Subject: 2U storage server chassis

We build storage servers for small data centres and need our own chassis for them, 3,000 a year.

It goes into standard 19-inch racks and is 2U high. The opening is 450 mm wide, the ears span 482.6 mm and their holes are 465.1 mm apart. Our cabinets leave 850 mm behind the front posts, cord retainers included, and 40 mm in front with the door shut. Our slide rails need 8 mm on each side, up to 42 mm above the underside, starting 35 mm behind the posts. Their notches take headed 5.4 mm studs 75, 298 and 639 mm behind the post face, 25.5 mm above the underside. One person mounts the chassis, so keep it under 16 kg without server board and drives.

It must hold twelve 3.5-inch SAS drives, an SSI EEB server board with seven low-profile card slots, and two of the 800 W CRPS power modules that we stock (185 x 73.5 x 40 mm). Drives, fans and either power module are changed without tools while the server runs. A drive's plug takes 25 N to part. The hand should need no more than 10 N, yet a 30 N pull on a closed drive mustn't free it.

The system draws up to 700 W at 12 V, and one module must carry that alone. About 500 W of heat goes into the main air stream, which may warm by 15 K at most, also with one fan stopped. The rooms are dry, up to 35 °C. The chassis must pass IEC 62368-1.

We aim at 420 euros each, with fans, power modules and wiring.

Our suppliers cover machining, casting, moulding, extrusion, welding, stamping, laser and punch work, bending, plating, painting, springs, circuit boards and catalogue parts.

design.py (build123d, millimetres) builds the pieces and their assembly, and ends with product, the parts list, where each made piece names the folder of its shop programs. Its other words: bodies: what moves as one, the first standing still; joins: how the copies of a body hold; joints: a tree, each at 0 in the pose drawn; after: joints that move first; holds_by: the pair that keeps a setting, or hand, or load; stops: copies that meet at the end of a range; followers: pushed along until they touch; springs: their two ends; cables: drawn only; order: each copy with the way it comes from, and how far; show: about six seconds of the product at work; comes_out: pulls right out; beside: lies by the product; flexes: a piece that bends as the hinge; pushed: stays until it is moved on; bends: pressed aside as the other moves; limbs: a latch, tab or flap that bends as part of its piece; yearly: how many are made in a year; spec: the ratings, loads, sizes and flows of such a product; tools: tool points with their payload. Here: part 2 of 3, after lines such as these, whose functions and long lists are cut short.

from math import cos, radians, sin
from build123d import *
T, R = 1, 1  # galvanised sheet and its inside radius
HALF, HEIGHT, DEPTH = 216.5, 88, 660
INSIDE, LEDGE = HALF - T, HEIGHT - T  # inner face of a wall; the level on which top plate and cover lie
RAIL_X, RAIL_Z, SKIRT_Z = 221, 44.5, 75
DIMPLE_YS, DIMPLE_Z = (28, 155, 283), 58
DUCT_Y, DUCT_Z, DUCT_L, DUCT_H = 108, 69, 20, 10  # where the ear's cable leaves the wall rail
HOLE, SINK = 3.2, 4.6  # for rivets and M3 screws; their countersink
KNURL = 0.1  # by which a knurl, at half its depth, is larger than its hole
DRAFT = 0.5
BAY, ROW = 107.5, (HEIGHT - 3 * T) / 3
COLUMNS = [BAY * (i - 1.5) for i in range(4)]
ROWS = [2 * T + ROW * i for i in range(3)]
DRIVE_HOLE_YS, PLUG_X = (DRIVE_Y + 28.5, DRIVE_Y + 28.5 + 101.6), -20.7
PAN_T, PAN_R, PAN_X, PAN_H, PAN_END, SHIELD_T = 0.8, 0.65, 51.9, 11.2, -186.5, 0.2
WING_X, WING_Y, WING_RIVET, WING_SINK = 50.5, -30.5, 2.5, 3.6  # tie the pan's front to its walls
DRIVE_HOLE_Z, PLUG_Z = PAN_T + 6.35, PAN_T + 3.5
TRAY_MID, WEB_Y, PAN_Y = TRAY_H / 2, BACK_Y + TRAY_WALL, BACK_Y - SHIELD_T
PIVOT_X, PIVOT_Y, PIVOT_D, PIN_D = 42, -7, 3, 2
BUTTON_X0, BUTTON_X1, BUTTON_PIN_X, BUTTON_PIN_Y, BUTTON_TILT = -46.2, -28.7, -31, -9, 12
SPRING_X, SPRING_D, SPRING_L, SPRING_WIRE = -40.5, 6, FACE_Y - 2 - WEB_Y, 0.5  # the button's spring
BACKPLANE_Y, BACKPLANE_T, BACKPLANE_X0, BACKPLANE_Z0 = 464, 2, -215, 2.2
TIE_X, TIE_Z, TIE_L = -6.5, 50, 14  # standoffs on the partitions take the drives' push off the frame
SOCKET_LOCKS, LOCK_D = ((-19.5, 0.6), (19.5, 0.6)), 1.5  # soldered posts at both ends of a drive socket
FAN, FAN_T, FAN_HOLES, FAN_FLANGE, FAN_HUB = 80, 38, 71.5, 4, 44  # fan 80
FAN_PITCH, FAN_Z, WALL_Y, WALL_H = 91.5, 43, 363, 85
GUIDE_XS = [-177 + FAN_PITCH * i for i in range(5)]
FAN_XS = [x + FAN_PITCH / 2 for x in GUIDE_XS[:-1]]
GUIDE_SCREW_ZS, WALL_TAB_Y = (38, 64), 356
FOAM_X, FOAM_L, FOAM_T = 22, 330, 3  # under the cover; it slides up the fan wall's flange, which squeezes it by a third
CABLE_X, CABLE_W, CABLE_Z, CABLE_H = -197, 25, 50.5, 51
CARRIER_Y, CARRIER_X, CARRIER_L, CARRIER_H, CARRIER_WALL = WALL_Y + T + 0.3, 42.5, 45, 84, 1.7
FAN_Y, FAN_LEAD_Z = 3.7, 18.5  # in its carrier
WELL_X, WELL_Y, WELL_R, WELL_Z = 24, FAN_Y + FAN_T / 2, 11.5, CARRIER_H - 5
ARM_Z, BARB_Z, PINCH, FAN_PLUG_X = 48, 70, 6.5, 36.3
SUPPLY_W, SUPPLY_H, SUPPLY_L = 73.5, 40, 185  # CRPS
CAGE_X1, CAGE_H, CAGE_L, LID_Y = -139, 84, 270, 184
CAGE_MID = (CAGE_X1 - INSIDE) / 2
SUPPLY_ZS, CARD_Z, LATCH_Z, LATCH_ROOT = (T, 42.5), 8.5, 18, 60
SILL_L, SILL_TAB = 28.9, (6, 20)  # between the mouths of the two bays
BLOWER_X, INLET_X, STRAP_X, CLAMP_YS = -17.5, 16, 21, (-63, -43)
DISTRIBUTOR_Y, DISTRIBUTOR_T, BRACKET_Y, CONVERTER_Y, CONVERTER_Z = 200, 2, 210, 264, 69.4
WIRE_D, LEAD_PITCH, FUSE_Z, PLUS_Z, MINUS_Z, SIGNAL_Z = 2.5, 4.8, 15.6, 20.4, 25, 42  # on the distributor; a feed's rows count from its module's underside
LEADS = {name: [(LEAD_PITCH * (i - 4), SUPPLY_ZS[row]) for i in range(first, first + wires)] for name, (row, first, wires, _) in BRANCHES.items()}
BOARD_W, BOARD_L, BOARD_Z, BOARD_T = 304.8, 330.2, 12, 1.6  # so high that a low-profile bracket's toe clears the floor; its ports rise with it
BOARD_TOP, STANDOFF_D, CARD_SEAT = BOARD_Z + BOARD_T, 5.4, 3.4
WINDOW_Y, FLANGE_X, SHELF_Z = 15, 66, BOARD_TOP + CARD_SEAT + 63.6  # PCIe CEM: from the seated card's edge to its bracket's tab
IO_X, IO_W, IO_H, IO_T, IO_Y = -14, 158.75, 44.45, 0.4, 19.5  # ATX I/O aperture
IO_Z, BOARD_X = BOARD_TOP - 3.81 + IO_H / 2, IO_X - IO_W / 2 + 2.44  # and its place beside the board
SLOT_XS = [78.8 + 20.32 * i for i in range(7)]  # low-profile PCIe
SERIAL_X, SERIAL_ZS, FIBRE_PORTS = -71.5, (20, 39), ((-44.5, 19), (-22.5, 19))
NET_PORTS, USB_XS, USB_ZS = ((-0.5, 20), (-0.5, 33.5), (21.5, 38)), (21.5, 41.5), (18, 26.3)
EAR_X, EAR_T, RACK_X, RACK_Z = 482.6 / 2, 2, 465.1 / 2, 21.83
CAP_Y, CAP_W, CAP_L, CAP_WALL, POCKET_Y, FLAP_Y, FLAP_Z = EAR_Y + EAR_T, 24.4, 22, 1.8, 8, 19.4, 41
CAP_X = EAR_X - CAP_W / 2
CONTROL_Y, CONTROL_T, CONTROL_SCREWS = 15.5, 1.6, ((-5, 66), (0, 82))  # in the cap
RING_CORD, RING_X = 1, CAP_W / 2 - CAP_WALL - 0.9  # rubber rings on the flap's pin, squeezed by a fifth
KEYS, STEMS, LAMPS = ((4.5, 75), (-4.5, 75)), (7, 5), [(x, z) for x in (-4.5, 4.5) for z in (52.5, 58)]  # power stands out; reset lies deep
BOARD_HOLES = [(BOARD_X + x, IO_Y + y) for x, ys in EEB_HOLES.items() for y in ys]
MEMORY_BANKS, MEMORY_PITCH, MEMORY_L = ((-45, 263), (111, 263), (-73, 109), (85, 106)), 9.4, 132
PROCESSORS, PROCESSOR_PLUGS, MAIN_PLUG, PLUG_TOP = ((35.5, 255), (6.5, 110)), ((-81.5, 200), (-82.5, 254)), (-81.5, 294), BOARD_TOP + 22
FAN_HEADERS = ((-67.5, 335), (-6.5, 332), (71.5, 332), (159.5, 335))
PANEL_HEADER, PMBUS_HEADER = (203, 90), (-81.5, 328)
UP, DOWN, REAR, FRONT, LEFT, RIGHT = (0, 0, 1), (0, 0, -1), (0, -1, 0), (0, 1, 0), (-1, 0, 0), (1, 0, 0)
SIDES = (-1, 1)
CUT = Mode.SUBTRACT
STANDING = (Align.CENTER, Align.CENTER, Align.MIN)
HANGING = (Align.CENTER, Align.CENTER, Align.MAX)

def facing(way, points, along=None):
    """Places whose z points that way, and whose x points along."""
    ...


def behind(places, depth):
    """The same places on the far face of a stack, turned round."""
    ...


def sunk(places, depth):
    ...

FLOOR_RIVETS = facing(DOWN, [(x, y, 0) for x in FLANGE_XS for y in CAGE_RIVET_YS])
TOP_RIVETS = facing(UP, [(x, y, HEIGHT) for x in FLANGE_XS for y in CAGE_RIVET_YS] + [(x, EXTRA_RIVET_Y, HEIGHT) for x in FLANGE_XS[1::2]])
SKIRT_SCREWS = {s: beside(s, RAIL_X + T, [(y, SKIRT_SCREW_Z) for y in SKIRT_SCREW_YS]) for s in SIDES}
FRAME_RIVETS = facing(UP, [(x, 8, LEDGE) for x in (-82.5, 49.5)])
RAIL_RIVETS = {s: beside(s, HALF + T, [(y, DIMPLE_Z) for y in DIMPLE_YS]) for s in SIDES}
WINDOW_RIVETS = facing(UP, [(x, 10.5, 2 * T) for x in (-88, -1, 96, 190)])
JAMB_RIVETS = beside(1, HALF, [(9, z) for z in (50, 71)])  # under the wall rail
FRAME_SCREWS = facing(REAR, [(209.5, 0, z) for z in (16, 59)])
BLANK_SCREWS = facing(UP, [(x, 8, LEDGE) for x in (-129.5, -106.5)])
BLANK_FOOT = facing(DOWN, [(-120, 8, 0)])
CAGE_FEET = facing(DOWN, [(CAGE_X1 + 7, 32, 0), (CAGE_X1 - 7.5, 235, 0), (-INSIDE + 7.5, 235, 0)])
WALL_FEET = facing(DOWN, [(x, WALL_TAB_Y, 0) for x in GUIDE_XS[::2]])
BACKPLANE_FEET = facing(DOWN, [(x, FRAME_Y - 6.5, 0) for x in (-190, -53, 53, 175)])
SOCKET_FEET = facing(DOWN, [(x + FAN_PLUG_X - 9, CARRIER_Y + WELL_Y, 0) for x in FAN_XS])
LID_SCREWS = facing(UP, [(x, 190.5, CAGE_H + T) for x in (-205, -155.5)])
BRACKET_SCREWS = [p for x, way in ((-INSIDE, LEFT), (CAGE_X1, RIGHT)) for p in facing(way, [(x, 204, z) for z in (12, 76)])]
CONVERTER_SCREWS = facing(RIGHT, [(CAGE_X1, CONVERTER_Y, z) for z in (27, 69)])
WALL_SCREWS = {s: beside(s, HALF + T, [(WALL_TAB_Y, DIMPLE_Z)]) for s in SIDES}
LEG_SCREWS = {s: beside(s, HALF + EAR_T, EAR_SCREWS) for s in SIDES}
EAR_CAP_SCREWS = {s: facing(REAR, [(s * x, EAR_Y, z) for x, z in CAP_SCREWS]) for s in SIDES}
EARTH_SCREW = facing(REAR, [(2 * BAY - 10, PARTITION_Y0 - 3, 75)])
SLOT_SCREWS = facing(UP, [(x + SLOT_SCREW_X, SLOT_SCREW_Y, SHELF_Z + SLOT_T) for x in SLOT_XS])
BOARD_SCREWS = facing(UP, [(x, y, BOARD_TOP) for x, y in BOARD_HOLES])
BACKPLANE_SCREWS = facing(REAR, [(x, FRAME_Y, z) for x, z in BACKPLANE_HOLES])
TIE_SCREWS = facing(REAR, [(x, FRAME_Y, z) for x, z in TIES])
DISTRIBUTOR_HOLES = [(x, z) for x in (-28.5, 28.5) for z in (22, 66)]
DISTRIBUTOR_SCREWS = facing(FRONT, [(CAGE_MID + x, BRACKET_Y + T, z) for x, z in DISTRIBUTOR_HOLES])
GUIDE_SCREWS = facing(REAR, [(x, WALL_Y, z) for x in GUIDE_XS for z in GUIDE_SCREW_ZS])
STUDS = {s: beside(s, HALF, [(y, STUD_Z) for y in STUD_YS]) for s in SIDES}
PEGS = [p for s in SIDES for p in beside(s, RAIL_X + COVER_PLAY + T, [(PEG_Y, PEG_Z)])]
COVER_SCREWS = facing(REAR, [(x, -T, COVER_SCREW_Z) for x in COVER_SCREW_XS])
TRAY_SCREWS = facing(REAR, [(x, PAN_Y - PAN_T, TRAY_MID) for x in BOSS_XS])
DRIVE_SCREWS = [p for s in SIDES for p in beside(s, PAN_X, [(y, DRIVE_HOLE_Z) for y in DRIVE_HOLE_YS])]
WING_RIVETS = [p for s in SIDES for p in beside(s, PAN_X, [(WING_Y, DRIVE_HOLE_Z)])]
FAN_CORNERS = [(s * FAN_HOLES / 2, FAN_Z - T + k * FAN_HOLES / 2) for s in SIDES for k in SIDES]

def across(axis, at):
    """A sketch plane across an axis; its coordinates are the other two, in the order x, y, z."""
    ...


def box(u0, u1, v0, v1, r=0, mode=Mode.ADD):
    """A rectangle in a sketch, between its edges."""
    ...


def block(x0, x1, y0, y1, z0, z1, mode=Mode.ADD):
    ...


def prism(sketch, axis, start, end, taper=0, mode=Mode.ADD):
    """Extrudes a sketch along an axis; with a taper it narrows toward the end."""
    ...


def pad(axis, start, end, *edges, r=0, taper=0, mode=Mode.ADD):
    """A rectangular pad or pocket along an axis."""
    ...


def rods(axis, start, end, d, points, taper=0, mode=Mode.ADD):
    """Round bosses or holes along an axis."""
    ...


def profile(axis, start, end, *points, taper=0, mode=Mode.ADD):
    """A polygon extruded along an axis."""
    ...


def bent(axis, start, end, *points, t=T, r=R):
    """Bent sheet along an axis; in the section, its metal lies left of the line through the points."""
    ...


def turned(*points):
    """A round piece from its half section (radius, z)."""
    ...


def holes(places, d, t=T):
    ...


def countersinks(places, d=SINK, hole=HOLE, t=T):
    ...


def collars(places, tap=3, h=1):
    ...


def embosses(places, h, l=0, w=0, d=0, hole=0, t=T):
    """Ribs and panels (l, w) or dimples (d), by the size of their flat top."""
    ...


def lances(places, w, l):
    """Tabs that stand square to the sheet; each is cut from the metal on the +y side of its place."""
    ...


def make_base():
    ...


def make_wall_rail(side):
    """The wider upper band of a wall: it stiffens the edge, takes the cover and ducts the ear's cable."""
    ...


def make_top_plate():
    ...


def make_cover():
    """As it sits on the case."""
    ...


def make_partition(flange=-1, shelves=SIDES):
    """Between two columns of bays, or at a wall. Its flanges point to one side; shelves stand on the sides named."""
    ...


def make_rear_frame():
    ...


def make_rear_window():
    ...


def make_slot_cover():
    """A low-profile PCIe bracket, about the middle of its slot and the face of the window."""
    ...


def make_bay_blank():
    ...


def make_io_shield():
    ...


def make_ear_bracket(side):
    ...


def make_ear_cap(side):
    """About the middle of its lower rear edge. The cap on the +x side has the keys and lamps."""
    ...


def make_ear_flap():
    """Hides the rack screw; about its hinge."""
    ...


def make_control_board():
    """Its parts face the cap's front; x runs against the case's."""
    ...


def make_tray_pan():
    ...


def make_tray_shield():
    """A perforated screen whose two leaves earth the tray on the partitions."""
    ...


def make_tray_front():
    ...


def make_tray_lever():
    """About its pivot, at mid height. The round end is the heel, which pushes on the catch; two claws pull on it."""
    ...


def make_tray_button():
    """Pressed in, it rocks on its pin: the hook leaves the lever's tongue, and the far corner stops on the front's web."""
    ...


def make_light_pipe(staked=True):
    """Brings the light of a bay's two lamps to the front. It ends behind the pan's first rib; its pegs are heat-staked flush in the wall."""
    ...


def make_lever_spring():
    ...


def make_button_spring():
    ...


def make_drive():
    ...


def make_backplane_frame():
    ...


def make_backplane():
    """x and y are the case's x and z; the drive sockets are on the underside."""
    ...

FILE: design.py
def make_socket(length, width, height, slot_l, slot_w, slot_depth, funnel):
    """An upright socket for a plug's tongue or a card's edge, with a funnel."""
    with BuildPart() as socket:
        Box(length, width, height, align=STANDING)
        block(-slot_l / 2, slot_l / 2, -slot_w / 2, slot_w / 2, height - slot_depth, height, CUT)
        x, y = slot_l / 2 + funnel, slot_w / 2 + funnel
        pad("z", height, height - funnel, -x, x, -y, y, taper=45, mode=CUT)
    return socket.part

def make_drive_socket():
    with BuildPart() as socket:
        add(make_socket(43, 6, 14.15, 33.7, 1.4, 5, 1.2))
        rods("z", 0, -BACKPLANE_T - 0.8, LOCK_D - 0.1, [(u, -v) for u, v in SOCKET_LOCKS])
    return socket.part


# The fans
def make_fan_wall():
    with BuildPart() as wall:
        y, x, shoulder = WALL_Y + T, INSIDE - 3, WALL_H - 3
        with BuildSketch(mode=Mode.PRIVATE) as plate:
            box(-x, x, 4, shoulder)
            fillet(plate.vertices().group_by(Axis.Y)[-1], 17)
        prism(plate, "y", WALL_Y, y)
        bent("x", -x, x, (WALL_Y - 12, T), (y, T), (y, 5))
        bent("x", -192, 190, (y, shoulder), (y, WALL_H + 0.45), (WALL_Y - 6.5, WALL_H - 1.3))  # overbent: a ramp for the cover's foam
        bent("z", DIMPLE_Z - 6, DIMPLE_Z + 6, (INSIDE, WALL_Y - 12), (INSIDE, y), (-INSIDE, y), (-INSIDE, WALL_Y - 12))
        with BuildSketch(mode=Mode.PRIVATE) as openings:
            with Locations(*[(u, FAN_Z) for u in FAN_XS]):
                Circle(FAN / 2)
            with BuildSketch(mode=Mode.INTERSECT):
                with Locations(*[(u, FAN_Z) for u in FAN_XS]):
                    Rectangle(76, 73)
            with Locations(*[(u + dx, T + z) for u in FAN_XS for dx, z in FAN_CORNERS]):
                Circle(2)
            with Locations(*[(u, z) for u in GUIDE_XS for z in (23, 77)]):
                Circle(1.5)
            with Locations((CABLE_X, CABLE_Z)):
                SlotOverall(CABLE_H, CABLE_W, rotation=90)
        prism(openings, "y", WALL_Y, y, mode=CUT)
        holes(GUIDE_SCREWS, HOLE)
        collars(behind(WALL_FEET, 2 * T) + behind(WALL_SCREWS[-1] + WALL_SCREWS[1], 3 * T))
    return wall.part


def make_edging(length, width):
    with BuildPart() as edging:
        for grow, y0, y1, mode in ((2.5, -1.2, T + 1.2, Mode.ADD), (3, 0, T, CUT), (0, 0, T, Mode.ADD), (-1.2, -1.2, T + 1.2, CUT)):
            with BuildSketch(mode=Mode.PRIVATE) as outline:
                SlotOverall(length + 2 * grow, width + 2 * grow, rotation=90)
            prism(outline, "y", y0, y1, mode=mode)
    return edging.part


def make_fan_guide():
    """Stands out from the fan wall between two carriers."""
    with BuildPart() as guide:
        low, high, end, x = 18, 74, CARRIER_L + 0.6, FAN_PITCH / 2 - CARRIER_X - 0.3
        block(-1, 1, 0, end + 1.8, low, high)
        for s in SIDES:
            for y0, y1 in ((0, 1.8), (end - 5, end - 3.4)):  # a carrier turned round lands on the first of these ribs
                block(0, s * x, y0, y1, low, high)
            pad("x", 0, s * 5.8, end, end + 1.8, low, high, taper=DRAFT)  # keeps the carrier to the wall
            z = T + BARB_Z + 0.2  # the latch's ledges; the plug passes between them
            profile("y", WELL_Y + s * 5.2, WELL_Y + s * WELL_R, (0, z), (0.2 - x, z), (0.2 - x, z + 0.9), (-1, high), (0, high))
        rods("y", 0, 12, 2 * x, [(0, z) for z in GUIDE_SCREW_ZS])
        rods("y", 0, 10.5, 2.35, [(0, z) for z in GUIDE_SCREW_ZS], DRAFT, CUT)
    return guide.part


def carrier_hollow(mode=Mode.ADD):
    pad("z", 0, CARRIER_H - CARRIER_WALL, 1.45 - CARRIER_X, CARRIER_X - 1.45, 1.45, CARRIER_L - 1.45, taper=DRAFT, mode=mode)


def finger_wells(mode=Mode.ADD):
    pad("z", CARRIER_H, WELL_Z, WELL_X + 1.6, 60, WELL_Y - WELL_R + 1.6, WELL_Y + WELL_R - 1.6, r=7.4, taper=DRAFT, mode=mode)
    pad("z", CARRIER_H, WELL_Z, -60, -31.6, WELL_Y - WELL_R, WELL_Y + WELL_R, r=11, taper=DRAFT, mode=mode)


def make_fan_carrier():
    """About the middle of its lower rear edge. The finger wells are open below; the +x one stands on a springy arm that carries the barb."""
    with BuildPart() as carrier:
        x, roof = CARRIER_X, CARRIER_H - CARRIER_WALL
        block(-x, x, 0, CARRIER_L, 0, CARRIER_H)
        block(-x - 2.2, x + 2.2, 0, CARRIER_L + 5, roof, CARRIER_H)
        block(-x - 1.9, x + 1.9, CARRIER_L - 1.5, CARRIER_L, 0, roof)  # keys it in the guides
        carrier_hollow(CUT)
        with BuildSketch(mode=Mode.PRIVATE) as outlet:
            with Locations((0, FAN_Z - T)):
                Circle(FAN / 2 - 1.5)
            box(-18, 18, 0, 20)
        prism(outlet, "y", 0, 3, mode=CUT)
        with BuildSketch(mode=Mode.PRIVATE) as inlet:  # through a finger guard
            with Locations((0, FAN_Z - T)):
                for r, mode in ((FAN / 2 - 1.5, Mode.ADD), (30.2, CUT), (28.4, Mode.ADD), (FAN_HUB / 2 - 2, CUT)):
                    Circle(r, mode=mode)
                for angle in (45, 135):
                    Rectangle(FAN, 2, rotation=angle, mode=CUT)
        prism(inlet, "y", CARRIER_L - 3, CARRIER_L, mode=CUT)
        rods("y", CARRIER_L - 3, CARRIER_L, 4.3, FAN_CORNERS, mode=CUT)
        y0, y1 = WELL_Y - WELL_R, WELL_Y + WELL_R
        pad("z", CARRIER_H, WELL_Z - 3, WELL_X - 4.5, 60, y0 - 3, y1 + 3, r=10.5, taper=DRAFT, mode=CUT)  # the gap round the moving well
        for y in (y0 - 2, y1):
            block(x - 3, x, y, y + 2, ARM_Z, WELL_Z, CUT)
        with BuildPart():
            pad("z", CARRIER_H, WELL_Z, WELL_X, 60, y0, y1, r=9, taper=DRAFT)
            pad("z", CARRIER_H, WELL_Z, -60, -30, y0 - 1.5, y1 + 1.5, r=12.5, taper=DRAFT)
            block(-x, x, 0, CARRIER_L, 0, CARRIER_H, Mode.INTERSECT)
        finger_wells(CUT)
        pad("z", WELL_Z - 4, CARRIER_H + 1.5, x - 2.4, x, y0, y1, taper=DRAFT)  # the arm's tab
        profile("y", y0 + 0.5, y1 - 0.5, (x, BARB_Z - 6), (x + 1.6, BARB_Z - 1), (x + 1.6, BARB_Z), (x, BARB_Z))
        block(x - 3, x, WELL_Y - 4, WELL_Y + 4, 11, 15, CUT)  # the plug snaps in here
    return carrier.part


def make_fan_frame():
    """In its carrier's coordinates; the stator vanes face the fan wall."""
    with BuildPart() as frame:
        z = FAN_Z - T
        for y in (FAN_Y, FAN_Y + FAN_T - FAN_FLANGE):
            pad("y", y, y + FAN_FLANGE, -FAN / 2, FAN / 2, z - FAN / 2, z + FAN / 2, r=3.5)
        rods("y", FAN_Y, FAN_Y + FAN_T, FAN - 0.4, [(0, z)])
        rods("y", FAN_Y, FAN_Y + FAN_T, FAN - 3.6, [(0, z)], mode=CUT)
        rods("y", FAN_Y, FAN_Y + FAN_T, 4.3, FAN_CORNERS, mode=CUT)
        rods("y", FAN_Y, FAN_Y + FAN_FLANGE, 4.5, [(FAN_PLUG_X, FAN_LEAD_Z)], mode=CUT)
        with BuildSketch(mode=Mode.PRIVATE) as stator:
            with Locations((0, z)):
                Circle(FAN_HUB / 2)
                with PolarLocations(29.8, 11):
                    Rectangle(20.5, 1.2, rotation=30)
        prism(stator, "y", FAN_Y, FAN_Y + 8)
    return frame.part

def make_rotor(d, hub, length, blades):
    with BuildPart() as rotor:
        Cylinder(hub / 2, length, align=STANDING)
        with Locations((0, 0, length / 2)):
            with PolarLocations((d + hub) / 4 - 2, blades):
                Box((d - hub) / 2 + 3, 1.2, length, rotation=(42, 0, 0))
        Cylinder(d / 2, length, align=STANDING, mode=Mode.INTERSECT)
    return rotor.part


def make_disc(d, t):
    return turned((0, 0), (d / 2, 0), (d / 2, t), (0, t))


def make_damper():
    """Its collar keeps the fan off the carrier; its tail is pulled through from the open bottom or a finger well, and cut off."""
    collar = CARRIER_L - FAN_Y - FAN_T
    grip = collar + FAN_FLANGE
    return turned((0, 1.5), (3.2, 1.5), (3.2, 0), (2.15, 0), (2.15, 1.15 - collar), (2.8, 1.15 - collar), (2.8, -collar), (2.15, -collar),
                  (2.15, -grip), (2.8, -grip), (1.2, -grip - 2.2), (0, -grip - 2.2))


def make_fan_plug():
    """In its carrier's coordinates."""
    with BuildPart() as plug:
        x = FAN_PLUG_X
        block(x - 3, x + 4.6, WELL_Y - 7, WELL_Y + 7, 9.5, 15.5)
        block(x - 2, x + 2, WELL_Y - 5, WELL_Y + 5, 4, 9.5)
        pad("z", 4, 3.2, x - 2, x + 2, WELL_Y - 5, WELL_Y + 5, taper=45)
        barb = [(x + 4, 3.9), (CARRIER_X + 0.05, 3.9), (CARRIER_X + 0.05, 4.6), (CARRIER_X + 1.3, 3.6)]
        profile("z", 11.1, 14.9, *[(u, WELL_Y - v) for u, v in barb], *[(u, WELL_Y + v) for u, v in barb[::-1]])
    return plug.part


def make_fan_socket():
    with BuildPart() as socket:
        add(make_socket(8, 16, 9, 4.3, 10.3, 6.5, 1.3))
        block(-13, -4, -5, 5, 0, 4.5)
        rods("z", 0, 4.5, 3, [(-9, 0)], mode=CUT)
        rods("z", -T, 0, 2.9, [(0, 0)])  # a peg keeps it from turning on its screw
    return socket.part


# Power
def make_power_cage():
    with BuildPart() as cage:
        x0, x1 = -INSIDE, CAGE_X1
        bent("y", 0, CAGE_L, (x1, 4), (x1, CAGE_H), (x0, CAGE_H), (x0, 4))
        block(x0, x1, LID_Y + 15, CAGE_L, CAGE_H - 3, CAGE_H, CUT)
        block(x1 - T, x1, 0, 22, T, 4)
        block(x1 - T, x1, 42, 222, T, 4)
        bent("y", 24, 40, (x1 - T, 5), (x1 - T, T), (x1 + 12, T))
        bent("y", 224, 246, (x1 - 12.5, T), (x1, T), (x1, 5))
        bent("y", 224, 246, (x0, 5), (x0, T), (x0 + 12.5, T))
        for s, x in ((1, x0 + T), (-1, x1 - T)):
            way = (s, 0, 0)
            lances(facing(way, [(x, y, SUPPLY_ZS[1] - T / 2) for y in (50, 97, 144)], (0, s, 0)), 42, 8)  # the upper module's shelf is three short lances
            for z, length in zip(SUPPLY_ZS, (10 if s > 0 else 3, 3)):  # stops; the lower module, upside down, meets the long one with its card
                lances(facing(way, [(x, SUPPLY_L + T / 2, z + 28)], (0, 0, s)), 8, length)
            embosses(facing(way, [(x, 95, z + 23) for z in SUPPLY_ZS], FRONT), 0.3, l=124, w=12)
        lances(facing(DOWN, [(CAGE_MID, SUPPLY_L + T, CAGE_H - T)], LEFT), 20, 11)  # and the upper module this one, under the lid
        embosses(facing(DOWN, [(CAGE_MID, 96, CAGE_H - T)], FRONT), 0.3, l=154, w=56)
        for z in SUPPLY_ZS:
            block(x1 - T, x1, 11.7, 21, z + LATCH_Z - 6, z + LATCH_Z + 6, CUT)  # the latch's seat
        block(x1 - T, x1, 248, 259, 43, 54, CUT)
        block(x0, x1, SILL_TAB[0] - 0.1, SILL_TAB[1] + 0.1, SUPPLY_ZS[1] - T, SUPPLY_ZS[1] + 0.2, CUT)  # for the sill's tabs
        countersinks(BRACKET_SCREWS + CONVERTER_SCREWS)
        collars(behind(CAGE_FEET + LID_SCREWS, 2 * T))
    return cage.part


def make_cage_sill():
    """Leads the upper module onto its shelves, on which it stops; a ramped tab at each end snaps into the cage's wall."""
    with BuildPart() as sill:
        x, (y0, y1) = CAGE_X1 - T - CAGE_MID - 0.05, SILL_TAB
        with BuildSketch(Plane.XY.offset(SUPPLY_ZS[1] - T)):
            box(-x, x, 0.5, SILL_L, 1)
            Polygon((x + 0.75, y0), (x + 0.75, y1 - 3), (x, y1), (-x, y1), (-x - 0.75, y1 - 3), (-x - 0.75, y0), align=None)
        extrude(amount=T)
    return sill.part


def make_cage_lid():
    with BuildPart() as lid:
        x0, x1, top = -INSIDE + 0.2, CAGE_X1 + T, CAGE_H + T
        bent("y", LID_Y + 13, CAGE_L, (x1, top - 6), (x1, top), (x0, top))
        block(x0, x1 - 3, LID_Y, LID_Y + 13, CAGE_H, top)
        countersinks(LID_SCREWS)
    return lid.part


def make_distributor_bracket():
    """."""
    with BuildPart() as bracket:
        x0, x1, y = T - INSIDE, CAGE_X1 - T, BRACKET_Y + T
        bent("z", 5, 81, (x1, y - 11.5), (x1, y), (x0, y), (x0, y - 11.5))
        pad("y", BRACKET_Y, y, CAGE_MID - 24, CAGE_MID + 24, 11, 76, r=2, mode=CUT)
        holes(DISTRIBUTOR_SCREWS, 3.4)
        collars(behind(BRACKET_SCREWS, 2 * T))
    return bracket.part


def make_distributor():
    """x runs against the case's, y is its z; the modules' sockets are on the underside."""
    with BuildPart() as board:
        with BuildSketch():
            box(-35.5, 35.5, 3, 81, 1)
            for z in SUPPLY_ZS:
                box(-21, 21, z + 28.2, z + 36.2, 2, CUT)
            with Locations(*DISTRIBUTOR_HOLES):
                Circle(2.1, mode=CUT)
            with Locations(*[(x, z + dz) for places in LEADS.values() for x, z in places for dz in (PLUS_Z, MINUS_Z)]):
                Circle(2.15 / 2, mode=CUT)
        extrude(amount=DISTRIBUTOR_T)
    return board.part


def make_converter_frame():
    with BuildPart() as frame:
        x = CAGE_X1 - T
        block(x - 5, x, 252, CAGE_L, 20, 74)
        block(x - 45, x, 225, CAGE_L, CONVERTER_Z + BOARD_T, 76)
        holes(sunk(CONVERTER_SCREWS, T), 3, 5)
    return frame.part


def make_converter_board():
    with BuildPart() as board:
        block(-196, CAGE_X1 - T - 5, 222, 303, CONVERTER_Z, CONVERTER_Z + BOARD_T)
    return board.part


def make_supply():
    """CRPS module, about the middle of its lower rear edge."""
    with BuildPart() as supply:
        x, z = SUPPLY_W / 2, SUPPLY_H / 2
        block(-x, x, 0, SUPPLY_L, 0, SUPPLY_H)
        block(-32, 32, SUPPLY_L, SUPPLY_L + 10.4, CARD_Z - 0.8, CARD_Z + 0.8)  # 2 x 25 card edge
        pad("y", SUPPLY_L + 10.4, SUPPLY_L + 11, -32, 32, CARD_Z - 0.8, CARD_Z + 0.8, taper=45)
        pad("y", 0, 28, BLOWER_X - 18, BLOWER_X + 18, z - 18, z + 18, r=11, mode=CUT)
        block(-33, 25, 28, SUPPLY_L, 14, 37, CUT)
        block(INLET_X - 11.5, INLET_X + 11.5, 0, 20, 6, 37.5, CUT)
        block(x - 4.5, x, 0, LATCH_ROOT, LATCH_Z - 9.5, LATCH_Z + 9.5, CUT)
        with BuildSketch(mode=Mode.PRIVATE) as guard:
            with Locations((BLOWER_X, z)):
                Circle(11)
                with PolarLocations(15, 4, 20):
                    Rectangle(12.5, 1.4, rotation=35)
        prism(guard, "y", 0, 1)
        with Locations(*facing(REAR, [(BLOWER_X + 16 * s, 0, z + 16 * k) for s in SIDES for k in SIDES])):
            add(make_pan_screw(2, 1))
    return supply.part


def make_supply_inlet():
    """IEC C14; the earth pin stands 3 further out."""
    with BuildPart() as inlet:
        z = 21.75
        block(INLET_X - 11.5, INLET_X + 11.5, -2, 20, 6, 37.5)
        x0, x1, h = INLET_X - 8.15, INLET_X + 8.15, 24.25 / 2
        profile("y", -2, 15, (x1, z - h), (x1, z + h), (x0 + 4.5, z + h), (x0, z + h - 4.5), (x0, z - h + 4.5), (x0 + 4.5, z - h), mode=CUT)
        for u, v, y in ((2, -7, 3), (2, 7, 3), (-2, 0, 0)):
            block(INLET_X + u - 2, INLET_X + u + 2, y, 15, z + v - 1, z + v + 1)
    return inlet.part


def make_supply_handle():
    with BuildPart() as handle:
        pad("z", 7, 10.5, BLOWER_X - 18.5, BLOWER_X + 21, -16, 6, r=5)
        pad("z", 7, 10.5, BLOWER_X - 15, BLOWER_X + 17.5, -12, 6, r=2, mode=CUT)
        block(-SUPPLY_W, SUPPLY_W, 0, 6, 0, SUPPLY_H, CUT)
    return handle.part


def make_supply_latch():
    with BuildPart() as latch:
        x = SUPPLY_W / 2 - 0.2
        bent("z", LATCH_Z - 9, LATCH_Z + 9, (x - 9, -14), (x - 9, -7), (x, -7), (x, LATCH_ROOT), t=0.6, r=1)
        profile("z", LATCH_Z - 5, LATCH_Z + 5, (x, 12), (x + 2, 12), (x + 2, 13), (x, 20))
    return latch.part


def make_supply_tab():
    with BuildPart() as tab:
        x = SUPPLY_W / 2 - 9.5
        pad("x", x - 2, x + 2, -33, -10, LATCH_Z - 10, LATCH_Z + 10, r=3)
        for y in (-28, -23, -18):
            block(x + 2, x + 2.5, y - 1, y + 1, LATCH_Z - 6, LATCH_Z + 6)
        add(make_supply_latch(), mode=CUT)
    return tab.part


def make_cord_strap():
    with BuildPart() as strap:
        pad("z", 2.5, 4.5, STRAP_X - 2.5, STRAP_X + 2.5, -95, 5, r=2)
        block(0, 40, 0, 6, 0, 6, CUT)
    return strap.part


def make_cord_clamp():
    with BuildPart() as clamp:
        block(-6, 6, -7, 7, -2.5, 3)
        rods("y", -5, 5, 17, [(0, 10)])
        block(-13, 13, -5, 5, 7, 11)
        rods("y", -5, 5, 11, [(0, 10)], mode=CUT)
        block(-2.5, 2.5, -7, 7, -1, 1, CUT)
    return clamp.part


# The server board, which the chassis only holds
def make_server_board():
    with BuildPart() as board:
        block(BOARD_X, BOARD_X + BOARD_W, IO_Y, IO_Y + BOARD_L, BOARD_Z, BOARD_TOP)
        holes(BOARD_SCREWS, 4, BOARD_T)
    return board.part


def make_memory_slot():
    with BuildPart() as slot:
        Box(6.4, MEMORY_L, 6, align=STANDING)
        for s in SIDES:
            block(-3.2, 3.2, s * (MEMORY_L / 2 - 5), s * MEMORY_L / 2, 6, 15)
        block(-0.8, 0.8, 2 - MEMORY_L / 2, MEMORY_L / 2 - 2, 2, 15, CUT)
    return slot.part


def make_memory_latch():
    with BuildPart() as latch:
        block(-3.2, 3.2, 0, 4, 0, 3)
        block(-1.8, 1.8, 0, 3, 0, 16)
        block(-3.5, 3.5, -2, 5, 15, 21)
    return latch.part


def make_processor_socket():
    with BuildPart() as socket:
        pad("z", 0, 3, -42, 42, -48, 48, r=6)
        pad("z", 3, 7, -33, 33, -36, 34, r=4)
        rods("z", 3, 7, 7, [(37 * s, 42 * k) for s in SIDES for k in SIDES])
        for s in SIDES:  # load levers
            rods("y", -38, 38, 2.4, [(s * 37, 4)])
            rods("x", -30, 30, 2.4, [(s * 42, 4)])
    return socket.part


def make_socket_cap():
    with BuildPart() as cap:
        pad("z", 7, 9, -29, 29, -25, 23, r=3)
        pad("z", 8.4, 9, -21, 21, -18, 16, r=2, mode=CUT)
    return cap.part


def make_sink(width, length, height, fins, cross_cuts=0):
    with BuildPart() as sink:
        Box(width, length, 3, align=STANDING)
        with GridLocations((width - 1.2) / (fins - 1), 0, fins, 1):
            Box(1.2, length, height, align=STANDING)
        for i in range(cross_cuts):
            y = length * ((i + 1) / (cross_cuts + 1) - 0.5)
            block(-width, width, y - 1, y + 1, 3, height, CUT)
    return sink.part


def make_card_slot():
    with BuildPart() as slot:
        add(make_socket(7.5, 89, 11, 1.8, 85, 11 - CARD_SEAT, 0.6))
        profile("x", 1.2, 3.75, (44.5, 0), (52, 0), (52, 9), (56, 15), (54, 16), (49, 10), (44.5, 8))  # the card's latch
    return slot.part


def make_brick(width, length, height):
    with BuildPart() as brick:
        Box(width, length, height, align=STANDING)
    return brick.part


def make_port_shells():
    """The steel shells of the rear ports."""
    with BuildPart() as shells:
        block(SERIAL_X - 16, 50, IO_Y, IO_Y + 18, BOARD_TOP, BOARD_TOP + 2)
        for x, w, top in ((SERIAL_X, 32, 45.5), *[(x, 17, 25) for x, z in FIBRE_PORTS], (NET_PORTS[0][0], 18, 40.5), (USB_XS[0], 18, 45.5), (USB_XS[1], 17, 30.5)):
            block(x - w / 2, x + w / 2, IO_Y, IO_Y + 18, BOARD_TOP, top)
        for z in SERIAL_ZS:
            pad("y", IO_Y - 6, IO_Y, SERIAL_X - 8.8, SERIAL_X + 8.8, z - 4.4, z + 4.4, r=2.5)
            rods("y", IO_Y - 5, IO_Y, 5, [(SERIAL_X + 12.5 * s, z) for s in SIDES])
            rods("y", IO_Y - 5, IO_Y, 2.5, [(SERIAL_X + 12.5 * s, z) for s in SIDES], mode=CUT)
            pad("y", IO_Y - 6, IO_Y, SERIAL_X - 8, SERIAL_X + 8, z - 3.6, z + 3.6, r=2, mode=CUT)
        for points, w, h in ((FIBRE_PORTS, 14, 9), (NET_PORTS, 14, 11), ([(x, z) for x in USB_XS for z in USB_ZS], 12.6, 5.2)):
            for x, z in points:
                block(x - w / 2, x + w / 2, IO_Y, IO_Y + 14, z - h / 2, z + h / 2, CUT)
    return shells.part


def make_serial_insert():
    with BuildPart() as insert:
        pad("y", -5.5, 0, -8, 8, -3.6, 3.6, r=2)
        rods("y", -5.5, -2, 1.2, [(1.4 * i, 1.4 if i % 2 == 0 else -1.4) for i in range(-4, 5)], mode=CUT)
    return insert.part


def make_port_liner(width, height):
    with BuildPart() as liner:
        block(-width / 2, width / 2, 0, 14, -height / 2, height / 2)
        block(1 - width / 2, width / 2 - 1, 0, 13, 1 - height / 2, height / 2 - 1, CUT)
    return liner.part


# Standard parts
def with_recess(screw, top, size):
    with BuildPart() as piece:
        add(screw)
        with Locations((0, 0, top)):
            Box(size, 0.25 * size, size * 0.4, align=HANGING, mode=CUT)
            Box(0.25 * size, size, size * 0.4, align=HANGING, mode=CUT)
    return piece.part


def make_pan_screw(d, length, head=5.6, high=2.4):
    return with_recess(turned((0, -length), (d / 2, -length), (d / 2, 0), (head / 2, 0), (head / 2, high * 0.45), (head * 0.29, high), (0, high)), high, head / 2)


def make_flush_screw(d, length, head):
    return with_recess(turned((0, -length), (d / 2, -length), (d / 2, (d - head) / 2), (head / 2, 0), (0, 0)), 0, d * 0.75)


def make_rivet(flush):
    """As set through two sheets: countersunk at the far end, and flush or with a low head at the near one."""
    r, head = HOLE / 2, SINK / 2
    near = [(r, r - head), (head, 0), (0.8, 0)] if flush else [(r, 0), (head, 0), (head - 0.6, 0.8), (0.8, 0.8)]
    return turned((0, -2 * T), (head, -2 * T), (r, head - r - 2 * T), *near, (0.8, -0.5), (0, -0.5))


def make_tube(d, bore, length):
    return turned((bore / 2, 0), (d / 2, 0), (d / 2, length), (bore / 2, length))


def make_knurled_pin(length, d=PIN_D):
    r, knurl = d / 2, (d + KNURL) / 2  # the knurl is drawn at its mean diameter
    return turned((0, 0), (r, 0), (r, length - 1.6), (knurl, length - 1.6), (knurl, length), (0, length))


def make_wing_rivet():
    r, head, grip = WING_RIVET / 2, WING_SINK / 2, 2 * PAN_T
    return turned((0, -grip - 0.6), (head, -grip - 0.6), (head, -grip), (r, -grip), (r, r - head), (head, 0), (0, 0))


def make_board_standoff():
    r, knurl = STANDOFF_D / 2, (STANDOFF_D + KNURL) / 2
    return turned((1.5, 0), (knurl, 0), (knurl, T), (r, T), (r, BOARD_Z), (1.5, BOARD_Z))


def make_ring():
    with BuildPart() as ring:
        Torus((PIN_D + RING_CORD) / 2, RING_CORD / 2)
    return ring.part


def make_rail_stud():
    r = (4.2 + KNURL) / 2
    return turned((0, -T), (r, -T), (r, 0), (2.7, 0), (2.7, 1.8), (3.6, 1.8), (3.6, 3), (0, 3))


def make_rack_screw():
    r = (6.8 + KNURL) / 2
    return with_recess(turned((0, -EAR_T), (r, -EAR_T), (r, 0), (4.5, 0), (4.5, 7), (5, 7), (5, 15), (0, 15)), 15, 5)


def make_cover_screw():
    r = (4.2 + KNURL) / 2
    return with_recess(turned((0, -T), (r, -T), (r, 0), (3.2, 0), (3.2, 5), (0, 5)), 5, 3)


def make_switch_body():
    with BuildPart() as body:
        Box(6, 6, 3.5, align=STANDING)
        with GridLocations(0, 4.5, 1, 2):
            Box(9, 0.7, 0.3, align=STANDING)
        rods("z", 2.45, 3.5, 3.7, [(0, 0)], mode=CUT)
    return body.part


def make_switch_button(height):
    return turned((0, 2.7), (1.75, 2.7), (1.75, height - 0.15), (1.6, height), (0, height))


def make_lamp():
    with BuildPart() as lamp:
        add(turned((0, 0), (1.9, 0), (1.9, 1), (1.5, 1), (1.5, 3.66), (0, 3.66)))
        with Locations((0, 0, 3.66)):
            Sphere(1.5)
        with GridLocations(2.54, 0, 2, 1):
            Box(0.5, 0.5, 4, align=HANGING)
    return lamp.part


# Where the units stand
BAYS = [Pos(x, DEPTH, z) for z in ROWS for x in COLUMNS]
CARRIERS = [Pos(x, CARRIER_Y, T) for x in FAN_XS]
SUPPLIES = [Pos(CAGE_MID, 0, z) for z in SUPPLY_ZS]
CAPS = {s: Pos(s * CAP_X, CAP_Y, 0) for s in SIDES}
TO_FRONT = Plane((0, 0, 0), LEFT, FRONT).location  # a board whose parts face +y
CONTROL = CAPS[1] * Pos(0, CONTROL_Y, 0) * TO_FRONT
DISTRIBUTOR = Pos(CAGE_MID, DISTRIBUTOR_Y, 0) * TO_FRONT
COVER = Pos(600, 190, -SKIRT_Z)
MEMORY = [Pos(x + (1 if x < 0 else -1) * MEMORY_PITCH * i, y, BOARD_TOP) for x, y in MEMORY_BANKS for i in range(4)]
FLUSH_RIVETS = FLOOR_RIVETS + TOP_RIVETS + JAMB_RIVETS + FRAME_RIVETS
RIVETS = RAIL_RIVETS[-1] + RAIL_RIVETS[1] + WINDOW_RIVETS
FLUSH_SCREWS = FRAME_SCREWS + BLANK_SCREWS + BLANK_FOOT + CAGE_FEET + WALL_FEET + BACKPLANE_FEET + SOCKET_FEET + LID_SCREWS + BRACKET_SCREWS + CONVERTER_SCREWS
FLUSH_SCREWS += SKIRT_SCREWS[-1] + SKIRT_SCREWS[1]

SHORT_SCREWS = LEG_SCREWS[-1] + LEG_SCREWS[1] + WALL_SCREWS[-1] + WALL_SCREWS[1] + SLOT_SCREWS + EARTH_SCREW
LONG_SCREWS = BOARD_SCREWS + BACKPLANE_SCREWS + DISTRIBUTOR_SCREWS + TIE_SCREWS


def each(places, piece, within=(Pos(),)):
    return [p * q * piece for p in places for q in within]


def on_board(*points):
    return [Pos(x, y, BOARD_TOP) for x, y in points]


if __name__ == "__main__":
    slot, standoff = make_memory_slot(), make_tube(4.2, 3, 10)
    power, reset = [CONTROL * Pos(-x, z) for x, z in KEYS]
    assembly = Compound(children=[
        Pos() * make_base(),  # Base-1
        Pos() * make_wall_rail(-1),  # Left wall rail-1
        Pos() * make_wall_rail(1),  # Right wall rail-1
        Pos() * make_top_plate(),  # Top plate-1
        COVER * make_cover(),  # Cover-1
        *each([COVER], make_disc(3 + KNURL, 5), behind(PEGS, 0)),  # Cover peg
        *each([COVER], make_cover_screw(), COVER_SCREWS),  # Cover screw
        COVER * Pos(FOAM_X, WALL_Y - 2, LEDGE - FOAM_T) * make_brick(FOAM_L, 6, FOAM_T),  # Cover foam-1
        Pos(-2 * BAY, 0, 0) * make_partition(1, (1,)),  # Left partition-1
        *each([Pos(BAY * i, 0, 0) for i in (-1, 0, 1)], make_partition()),  # Partition
        Pos(2 * BAY, 0, 0) * make_partition(-1, (-1,)),  # Right partition-1
        Pos() * make_rear_frame(),  # Rear frame-1
        Pos() * make_rear_window(),  # Rear window-1
        Pos() * make_bay_blank(),  # Bay blank-1
        Pos() * make_io_shield(),  # IO shield-1
        *each([Pos(x, WINDOW_Y + T, 0) for x in SLOT_XS], make_slot_cover()),  # Slot cover
        *each(STUDS[-1] + STUDS[1], make_rail_stud()),  # Rail stud
        *each([Pos(x, y, 0) for x, y in BOARD_HOLES], make_board_standoff()),  # Board standoff
        Pos() * make_ear_bracket(-1),  # Left ear-1
        Pos() * make_ear_bracket(1),  # Right ear-1
        CAPS[-1] * make_ear_cap(-1),  # Plain ear cap-1
        CAPS[1] * make_ear_cap(1),  # Control ear cap-1
        *each(CAPS.values(), make_ear_flap(), [Pos(0, FLAP_Y, FLAP_Z)]),  # Ear flap
        *each(CAPS.values(), make_knurled_pin(24), facing(RIGHT, [(-12, FLAP_Y, FLAP_Z)])),  # Flap pin
        *each(CAPS.values(), make_ring(), facing(RIGHT, [(s * (RING_X + 0.4 * RING_CORD), FLAP_Y, FLAP_Z) for s in SIDES])),  # Flap ring
        *each(facing(FRONT, [(s * RACK_X, CAP_Y, RACK_Z) for s in SIDES]), make_rack_screw()),  # Rack screw
        *each(EAR_CAP_SCREWS[-1] + EAR_CAP_SCREWS[1], make_flush_screw(2.2, 7.5, 4.4)),  # Cap screw
        CONTROL * Pos(0, 0, -CONTROL_T) * make_control_board(),  # Control board-1
        power * Rot(0, 0, 90) * make_switch_body(),  # Switch-1
        power * make_switch_button(STEMS[0]),  # Switch button-1
        reset * Rot(0, 0, 90) * make_switch_body(),  # Reset switch-1
        reset * make_switch_button(STEMS[1]),  # Reset button-1
        *each([CONTROL * Pos(-x, z) for x, z in LAMPS], make_lamp()),  # Status LED
        *each(behind([CONTROL * Pos(-x, z) for x, z in CONTROL_SCREWS], CONTROL_T), make_pan_screw(2.2, 6.5, 4.2, 1.8)),  # Control screw
        *each(BAYS, make_tray_pan()),  # Tray pan
        *each(BAYS, make_wing_rivet(), WING_RIVETS),  # Pan rivet
        *each(BAYS, make_tray_shield()),  # Earthing spring
        *each(BAYS, make_light_pipe()),  # Light pipe
        *each(BAYS, make_tray_front()),  # Tray front
        *each(BAYS, make_tray_lever(), [Pos(PIVOT_X, PIVOT_Y, TRAY_MID)]),  # Tray lever
        *each(BAYS, make_tray_button()),  # Latch button
        *each(BAYS, make_knurled_pin(27, PIVOT_D), [Pos(PIVOT_X, PIVOT_Y, 0.1)]),  # Lever pin
        *each(BAYS, make_knurled_pin(27), [Pos(BUTTON_PIN_X, BUTTON_PIN_Y, 0.1)]),  # Button pin
        *each(BAYS, make_lever_spring(), [Pos(PIVOT_X, PIVOT_Y, 4.1)]),  # Lever spring
        *each(BAYS, make_button_spring(), facing(FRONT, [(SPRING_X, WEB_Y, TRAY_MID)])),  # Button spring
        *each(BAYS, make_pan_screw(2.2, 9.5, 4.2, 1.8), TRAY_SCREWS),  # Tray screw
        *each(BAYS, make_drive()),  # Drive
        *each(BAYS, make_flush_screw(3.5, 4.5, 4.8), DRIVE_SCREWS),  # Drive screw
        Pos() * make_backplane_frame(),  # Backplane frame-1
        across("y", BACKPLANE_Y + BACKPLANE_T).location * make_backplane(),  # Backplane-1
        *each(behind(BACKPLANE_SCREWS, T), standoff),  # Backplane standoff
        *each(BAYS, make_drive_socket(), facing(FRONT, [(PLUG_X, BACKPLANE_Y + BACKPLANE_T - DEPTH, PLUG_Z)], RIGHT)),  # Drive socket
        *each(sunk(TIE_SCREWS, T + TIE_L), make_tube(4.2, 3, TIE_L)),  # Cage standoff
        Pos() * make_fan_wall(),  # Fan wall-1
        Pos(CABLE_X, WALL_Y, CABLE_Z) * make_edging(CABLE_H, CABLE_W),  # Edging-1
        Plane((INSIDE, DUCT_Y, DUCT_Z), UP, FRONT).location * make_edging(DUCT_L, DUCT_H),  # Wall grommet-1
        *each([Pos(x, WALL_Y + T, 0) for x in GUIDE_XS], make_fan_guide()),  # Fan guide
        *each(GUIDE_SCREWS, make_pan_screw(2.9, 9.5, 5.5)),  # Guide screw
        *each(CARRIERS, make_fan_carrier()),  # Fan carrier
        *each(CARRIERS, make_fan_frame()),  # Fan frame
        *each(CARRIERS, make_disc(FAN_HUB - 3, 0.3), facing(REAR, [(0, FAN_Y, FAN_Z - T)])),  # Fan bearing cap
        *each(CARRIERS, make_rotor(FAN - 5.5, FAN_HUB - 2, 28, 7), facing(FRONT, [(0, FAN_Y + 8.4, FAN_Z - T)])),  # Fan rotor
        *each(CARRIERS, make_damper(), facing(FRONT, [(x, CARRIER_L, z) for x, z in FAN_CORNERS])),  # Fan damper
        *each(CARRIERS, make_fan_plug()),  # Fan plug
        *each(CARRIERS, make_fan_socket(), [Pos(FAN_PLUG_X, WELL_Y, 0)]),  # Fan socket
        Pos() * make_power_cage(),  # Power cage-1
        Pos(CAGE_MID, 0, 0) * make_cage_sill(),  # Cage sill-1
        Pos() * make_cage_lid(),  # Cage lid-1
        Pos() * make_distributor_bracket(),  # Distributor bracket-1
        DISTRIBUTOR * make_distributor(),  # Distributor board-1
        *each(behind(DISTRIBUTOR_SCREWS, T), standoff),  # Distributor standoff
        *each(SUPPLIES, make_socket(69, 8, 13, 64.4, 2, 10, 1.5), facing(REAR, [(0, DISTRIBUTOR_Y, CARD_Z)], RIGHT)),  # Supply socket
        Pos() * make_converter_frame(),  # Converter frame-1
        Pos() * make_converter_board(),  # Converter-1
        *each(SUPPLIES, make_supply()),  # Power supply
        *each(SUPPLIES, make_supply_inlet()),  # Supply inlet
        *each(SUPPLIES, make_rotor(35, 20, 22, 5), facing(FRONT, [(BLOWER_X, 1, SUPPLY_H / 2)])),  # Supply fan
        *each(SUPPLIES, make_supply_handle()),  # Supply handle
        *each(SUPPLIES, make_supply_latch()),  # Supply latch
        *each(SUPPLIES, make_supply_tab()),  # Supply latch tab
        *each(SUPPLIES, make_disc(5, 1.5), facing(REAR, [(31, 0, 4)])),  # Supply lamp
        *each(SUPPLIES, make_cord_strap()),  # Cord strap
        *each([p * Pos(STRAP_X, y, 3.5) for p, y in zip(SUPPLIES, CLAMP_YS)], make_cord_clamp()),  # Cord clamp
        Pos() * make_server_board(),  # Server board-1
        *each(MEMORY[::2], slot),  # Blue memory slot
        *each(MEMORY[1::2], slot),  # Black memory slot
        *each(MEMORY, make_memory_latch(), [Rot(0, 0, a) * Pos(0, MEMORY_L / 2) for a in (0, 180)]),  # Memory latch
        *each(on_board(*PROCESSORS), make_processor_socket()),  # Processor socket
        *each(on_board(*PROCESSORS), make_socket_cap()),  # Socket cap
        on_board((32.5, 328))[0] * make_sink(64, 12, 25, 20),  # Regulator sink-1
        on_board((154.5, 238))[0] * make_sink(35, 35, 11, 12, 6),  # Chipset sink-1
        *each(on_board(*[(16.5 + 10.3 * i, 312) for i in range(5)]), make_brick(7.5, 9, 7)),  # Choke
        *each(on_board(*[(x - 6.4, 100) for x in SLOT_XS[1::2]]), make_card_slot()),  # Card slot
        *each(on_board(*PROCESSOR_PLUGS), make_brick(10, 18, 22)),  # Processor power plug
        on_board(MAIN_PLUG)[0] * make_brick(10, 52, 22),  # Main power plug-1
        *each(on_board(*FAN_HEADERS), make_brick(10, 6, 16)),  # Fan header
        on_board(PANEL_HEADER)[0] * make_brick(6, 12, 16),  # Front panel header-1
        on_board(PMBUS_HEADER)[0] * make_brick(6, 13, 12),  # PMBus plug-1
        on_board((192.5, 328))[0] * make_brick(8, 20, 22),  # Front USB plug-1
        *each(on_board((-66.5, 301), (-68.5, 267), (-63.5, 275), (-56.5, 265), (-29.5, 186), (-84.5, 134), (119, 257), (123.5, 266), (130.5, 267), (137.5, 268), (170.5, 282), (124.5, 298), (112.5, 138)), make_disc(6.3, 8)),  # Capacitor
        on_board((169.5, 320))[0] * make_disc(12, 9),  # Buzzer-1
        on_board((180.5, 303))[0] * make_disc(20, 6),  # Clock cell-1
        *each(on_board((168.5, 185), (157.5, 197), (135.5, 290), (-59.5, 312), (114.5, 115), (108.5, 125)), make_brick(9, 9, 2)),  # Chip
        Pos() * make_port_shells(),  # Port shells-1
        Pos(SERIAL_X, IO_Y, SERIAL_ZS[0]) * make_serial_insert(),  # Video port-1
        Pos(SERIAL_X, IO_Y, SERIAL_ZS[1]) * make_serial_insert(),  # Serial port-1
        *each([Pos(x, IO_Y, z) for x, z in FIBRE_PORTS], make_port_liner(14, 9)),  # Fibre port
        *each([Pos(x, IO_Y, z) for x, z in NET_PORTS], make_port_liner(14, 11)),  # Network port
        *each([Pos(x, IO_Y + 7, z + 0.6) * Rot(90, 0, 0) * Pos(0, 0, -7) for x in USB_XS for z in USB_ZS], make_brick(11.2, 2.2, 13.5)),  # USB port
        *each(FLUSH_RIVETS, make_rivet(True)),  # Flush rivet
        *each(RIVETS, make_rivet(False)),  # Rivet
        *each(FLUSH_SCREWS, make_flush_screw(3, 4, SINK)),  # Flush screw
        *each(SHORT_SCREWS, make_pan_screw(3, 4)),  # Short screw
        *each(LONG_SCREWS, make_pan_screw(3, 6)),  # Long screw
    ])


def copies(name, count, first=1):
    return [f"{name}-{i}" for i in range(first, first + count)]


def made(name, material, finish, **more):
    return {name: {"folder": name.lower().replace(" ", "_"), "material": material, "finish": finish, **more}}


def unit(sold_as, parts, **more):
    """The pieces of one bought unit: name: (material, finish, grams)."""
    return {name: {"bought": sold_as, "material": m, "finish": f, "grams": g, **more} for name, (m, f, g) in parts.items()}


def thread(male, d, pitch, start, end):
    return {"male": male, "d": d, "pitch": pitch, "from": start, "to": end}


def screw(name, sold_as, d, pitch, length):
    return unit(sold_as, {name: ("steel", "zinc steel", 0.3)}, threads=[thread(True, d, pitch, [0, 0, -0.7], [0, 0, -length])])


def put(names, way, travel):
    return {"put": [names] if isinstance(names, str) else names, "from": way, "travel": travel}


def drive_in(name, places, some):
    """Steps that put these fasteners in, each along its own axis."""
    ways = {}
    for p in some:
        ways.setdefault(tuple(round(v) for v in p.z_axis.direction), []).append(f"{name}-{places.index(p) + 1}")
    return [put(names, way, 8) for way, names in ways.items()]


def flush_screws(some):
    return drive_in("Flush screw", FLUSH_SCREWS, some)


def point(place, *offset):
    return list((place * Pos(*offset)).position)


def wire(colour, d, *stations, body="frame"):
    return {"d": d, "finish": f"{colour} plastic", "through": [[body, list(at), list(way)] for at, way in stations]}


STEEL, ZINC, PLASTIC, BLACK = "galvanised steel DX51D", "zinc steel", "PC-ABS V0", "black plastic"
TRAYS, FANS, MODULES, EARS = (list(enumerate(places, 1)) for places in (BAYS, CARRIERS, SUPPLIES, CAPS.values()))
WORKED = [TRAYS[i] for i in (0, 7, 10)]
TRAY_PARTS = ("Tray pan", "Earthing spring", "Light pipe", "Tray front", "Lever pin", "Button pin", "Lever spring", "Button spring", "Drive")
FAN_PARTS = {"Fan frame": ("PBT-GF30", BLACK, 110), "Fan bearing cap": ("PET", "white plastic", 1), "Fan rotor": ("PBT-GF30", BLACK, 70)}  # the cap is a stuck-on foil
SUPPLY_PARTS = {"Power supply": ("steel", ZINC, 690), "Supply inlet": ("PA6", BLACK, 15), "Supply fan": ("PBT-GF30", BLACK, 20), "Supply handle": ("PA6", BLACK, 5),
                "Supply lamp": ("PC", "dark green plastic", 0.04), "Cord strap": ("PA6", BLACK, 2), "Cord clamp": ("PA6", BLACK, 3)}
LATCH, LATCH_TAB = {"Supply latch": ("stainless spring steel 301", "stainless steel", 8)}, {"Supply latch tab": ("PVC", "#5aa7f0 plastic", 2)}
SUPPLY = "CRPS power supply 800 W, 100-240 V AC in, 12 V 65 A out, with fuse, fan, latch and cord retainer"
CONVERTER = "DC-DC converter module, 12 V in, 5 V and 3.3 V 150 W, 5 V standby 15 W, with current limits"
BLUE, WHITE = "#1c2fc4 plastic", "white plastic"

BOARD_PARTS = {  # name: (material, finish, grams), copies
    "Server board": (("FR4", "#17754a plastic", 620), 1), "Blue memory slot": (("PA6", BLUE, 8), 8), "Black memory slot": (("PA6", BLACK, 8), 8),
    "Memory latch": (("PA6", WHITE, 0.5), 32), "Processor socket": (("steel", "stainless steel", 150), 2), "Socket cap": (("PC", "dark grey plastic", 6), 2),
    "Regulator sink": (("aluminium", "black paint", 23), 1), "Chipset sink": (("aluminium", "black paint", 20), 1), "Choke": (("ferrite", "grey plastic", 3), 5),
    "Card slot": (("PA6", BLACK, 8), 3), "Processor power plug": (("PA6", WHITE, 5), 2), "Main power plug": (("PA6", WHITE, 14), 1), "Fan header": (("PA6", WHITE, 1), 4),
    "Front panel header": (("PA6", BLACK, 1), 1), "PMBus plug": (("PA6", WHITE, 1), 1),
    "Front USB plug": (("PA6", BLUE, 4), 1),
    "Capacitor": (("aluminium", "aluminium", 0.5), 13), "Buzzer": (("PBT", BLACK, 2), 1), "Clock cell": (("steel", "stainless steel", 4), 1),
    "Chip": (("epoxy", BLACK, 0.5), 6), "Port shells": (("steel", "stainless steel", 60), 1), "Video port": (("PBT", BLUE, 2), 1), "Serial port": (("PBT", "#1f7a66 plastic", 2), 1),
    "Fibre port": (("PBT", BLACK, 1), 2), "Network port": (("PBT", BLACK, 1), 3), "USB port": (("PBT", "#1f6fd0 plastic", 0.5), 4)}
ON_PARTS = ("Socket cap", "Video port", "Serial port", "Fibre port", "Network port", "USB port")
CATCHES = [*copies("Partition", 3), "Right partition-1"] * 3  # the partition on which each tray's lever works
STOPS = ["Left partition-1", *copies("Partition", 3)] * 3


def tray_steps(i):
    n = lambda name: f"{name}-{i}"
    return [{"group": f"tray {i}", "steps": [
        {"put": [n("Tray pan")]}, put(f"Pan rivet-{2 * i - 1}", LEFT, 4), put(f"Pan rivet-{2 * i}", RIGHT, 4),
        put(n("Earthing spring"), FRONT, 20), put(n("Light pipe"), LEFT, 5), put(n("Tray front"), FRONT, 30),
        put(copies("Tray screw", 2, 2 * i - 1), REAR, 12), put([n("Lever spring"), n("Button spring")], FRONT, 25), put(n("Tray lever"), FRONT, 20),
        put(n("Latch button"), FRONT, 25), put([n("Lever pin"), n("Button pin")], UP, 30), put(n("Drive"), UP, 30),
        put(copies("Drive screw", 2, 4 * i - 3), LEFT, 8), put(copies("Drive screw", 2, 4 * i - 1), RIGHT, 8)]}]


def fan_steps(i):
    return [{"group": f"fan {i}", "steps": [
        {"put": [f"Fan carrier-{i}"]}, put([f"{name}-{i}" for name in FAN_PARTS], DOWN, 85), put(copies("Fan damper", 4, 4 * i - 3), FRONT, 12),
        {"put": [f"Fan plug-{i}"], "path": [[-3.1, 0, 0], [0, 0, -20]]}]}, put(f"@fan {i}", UP, 90)]
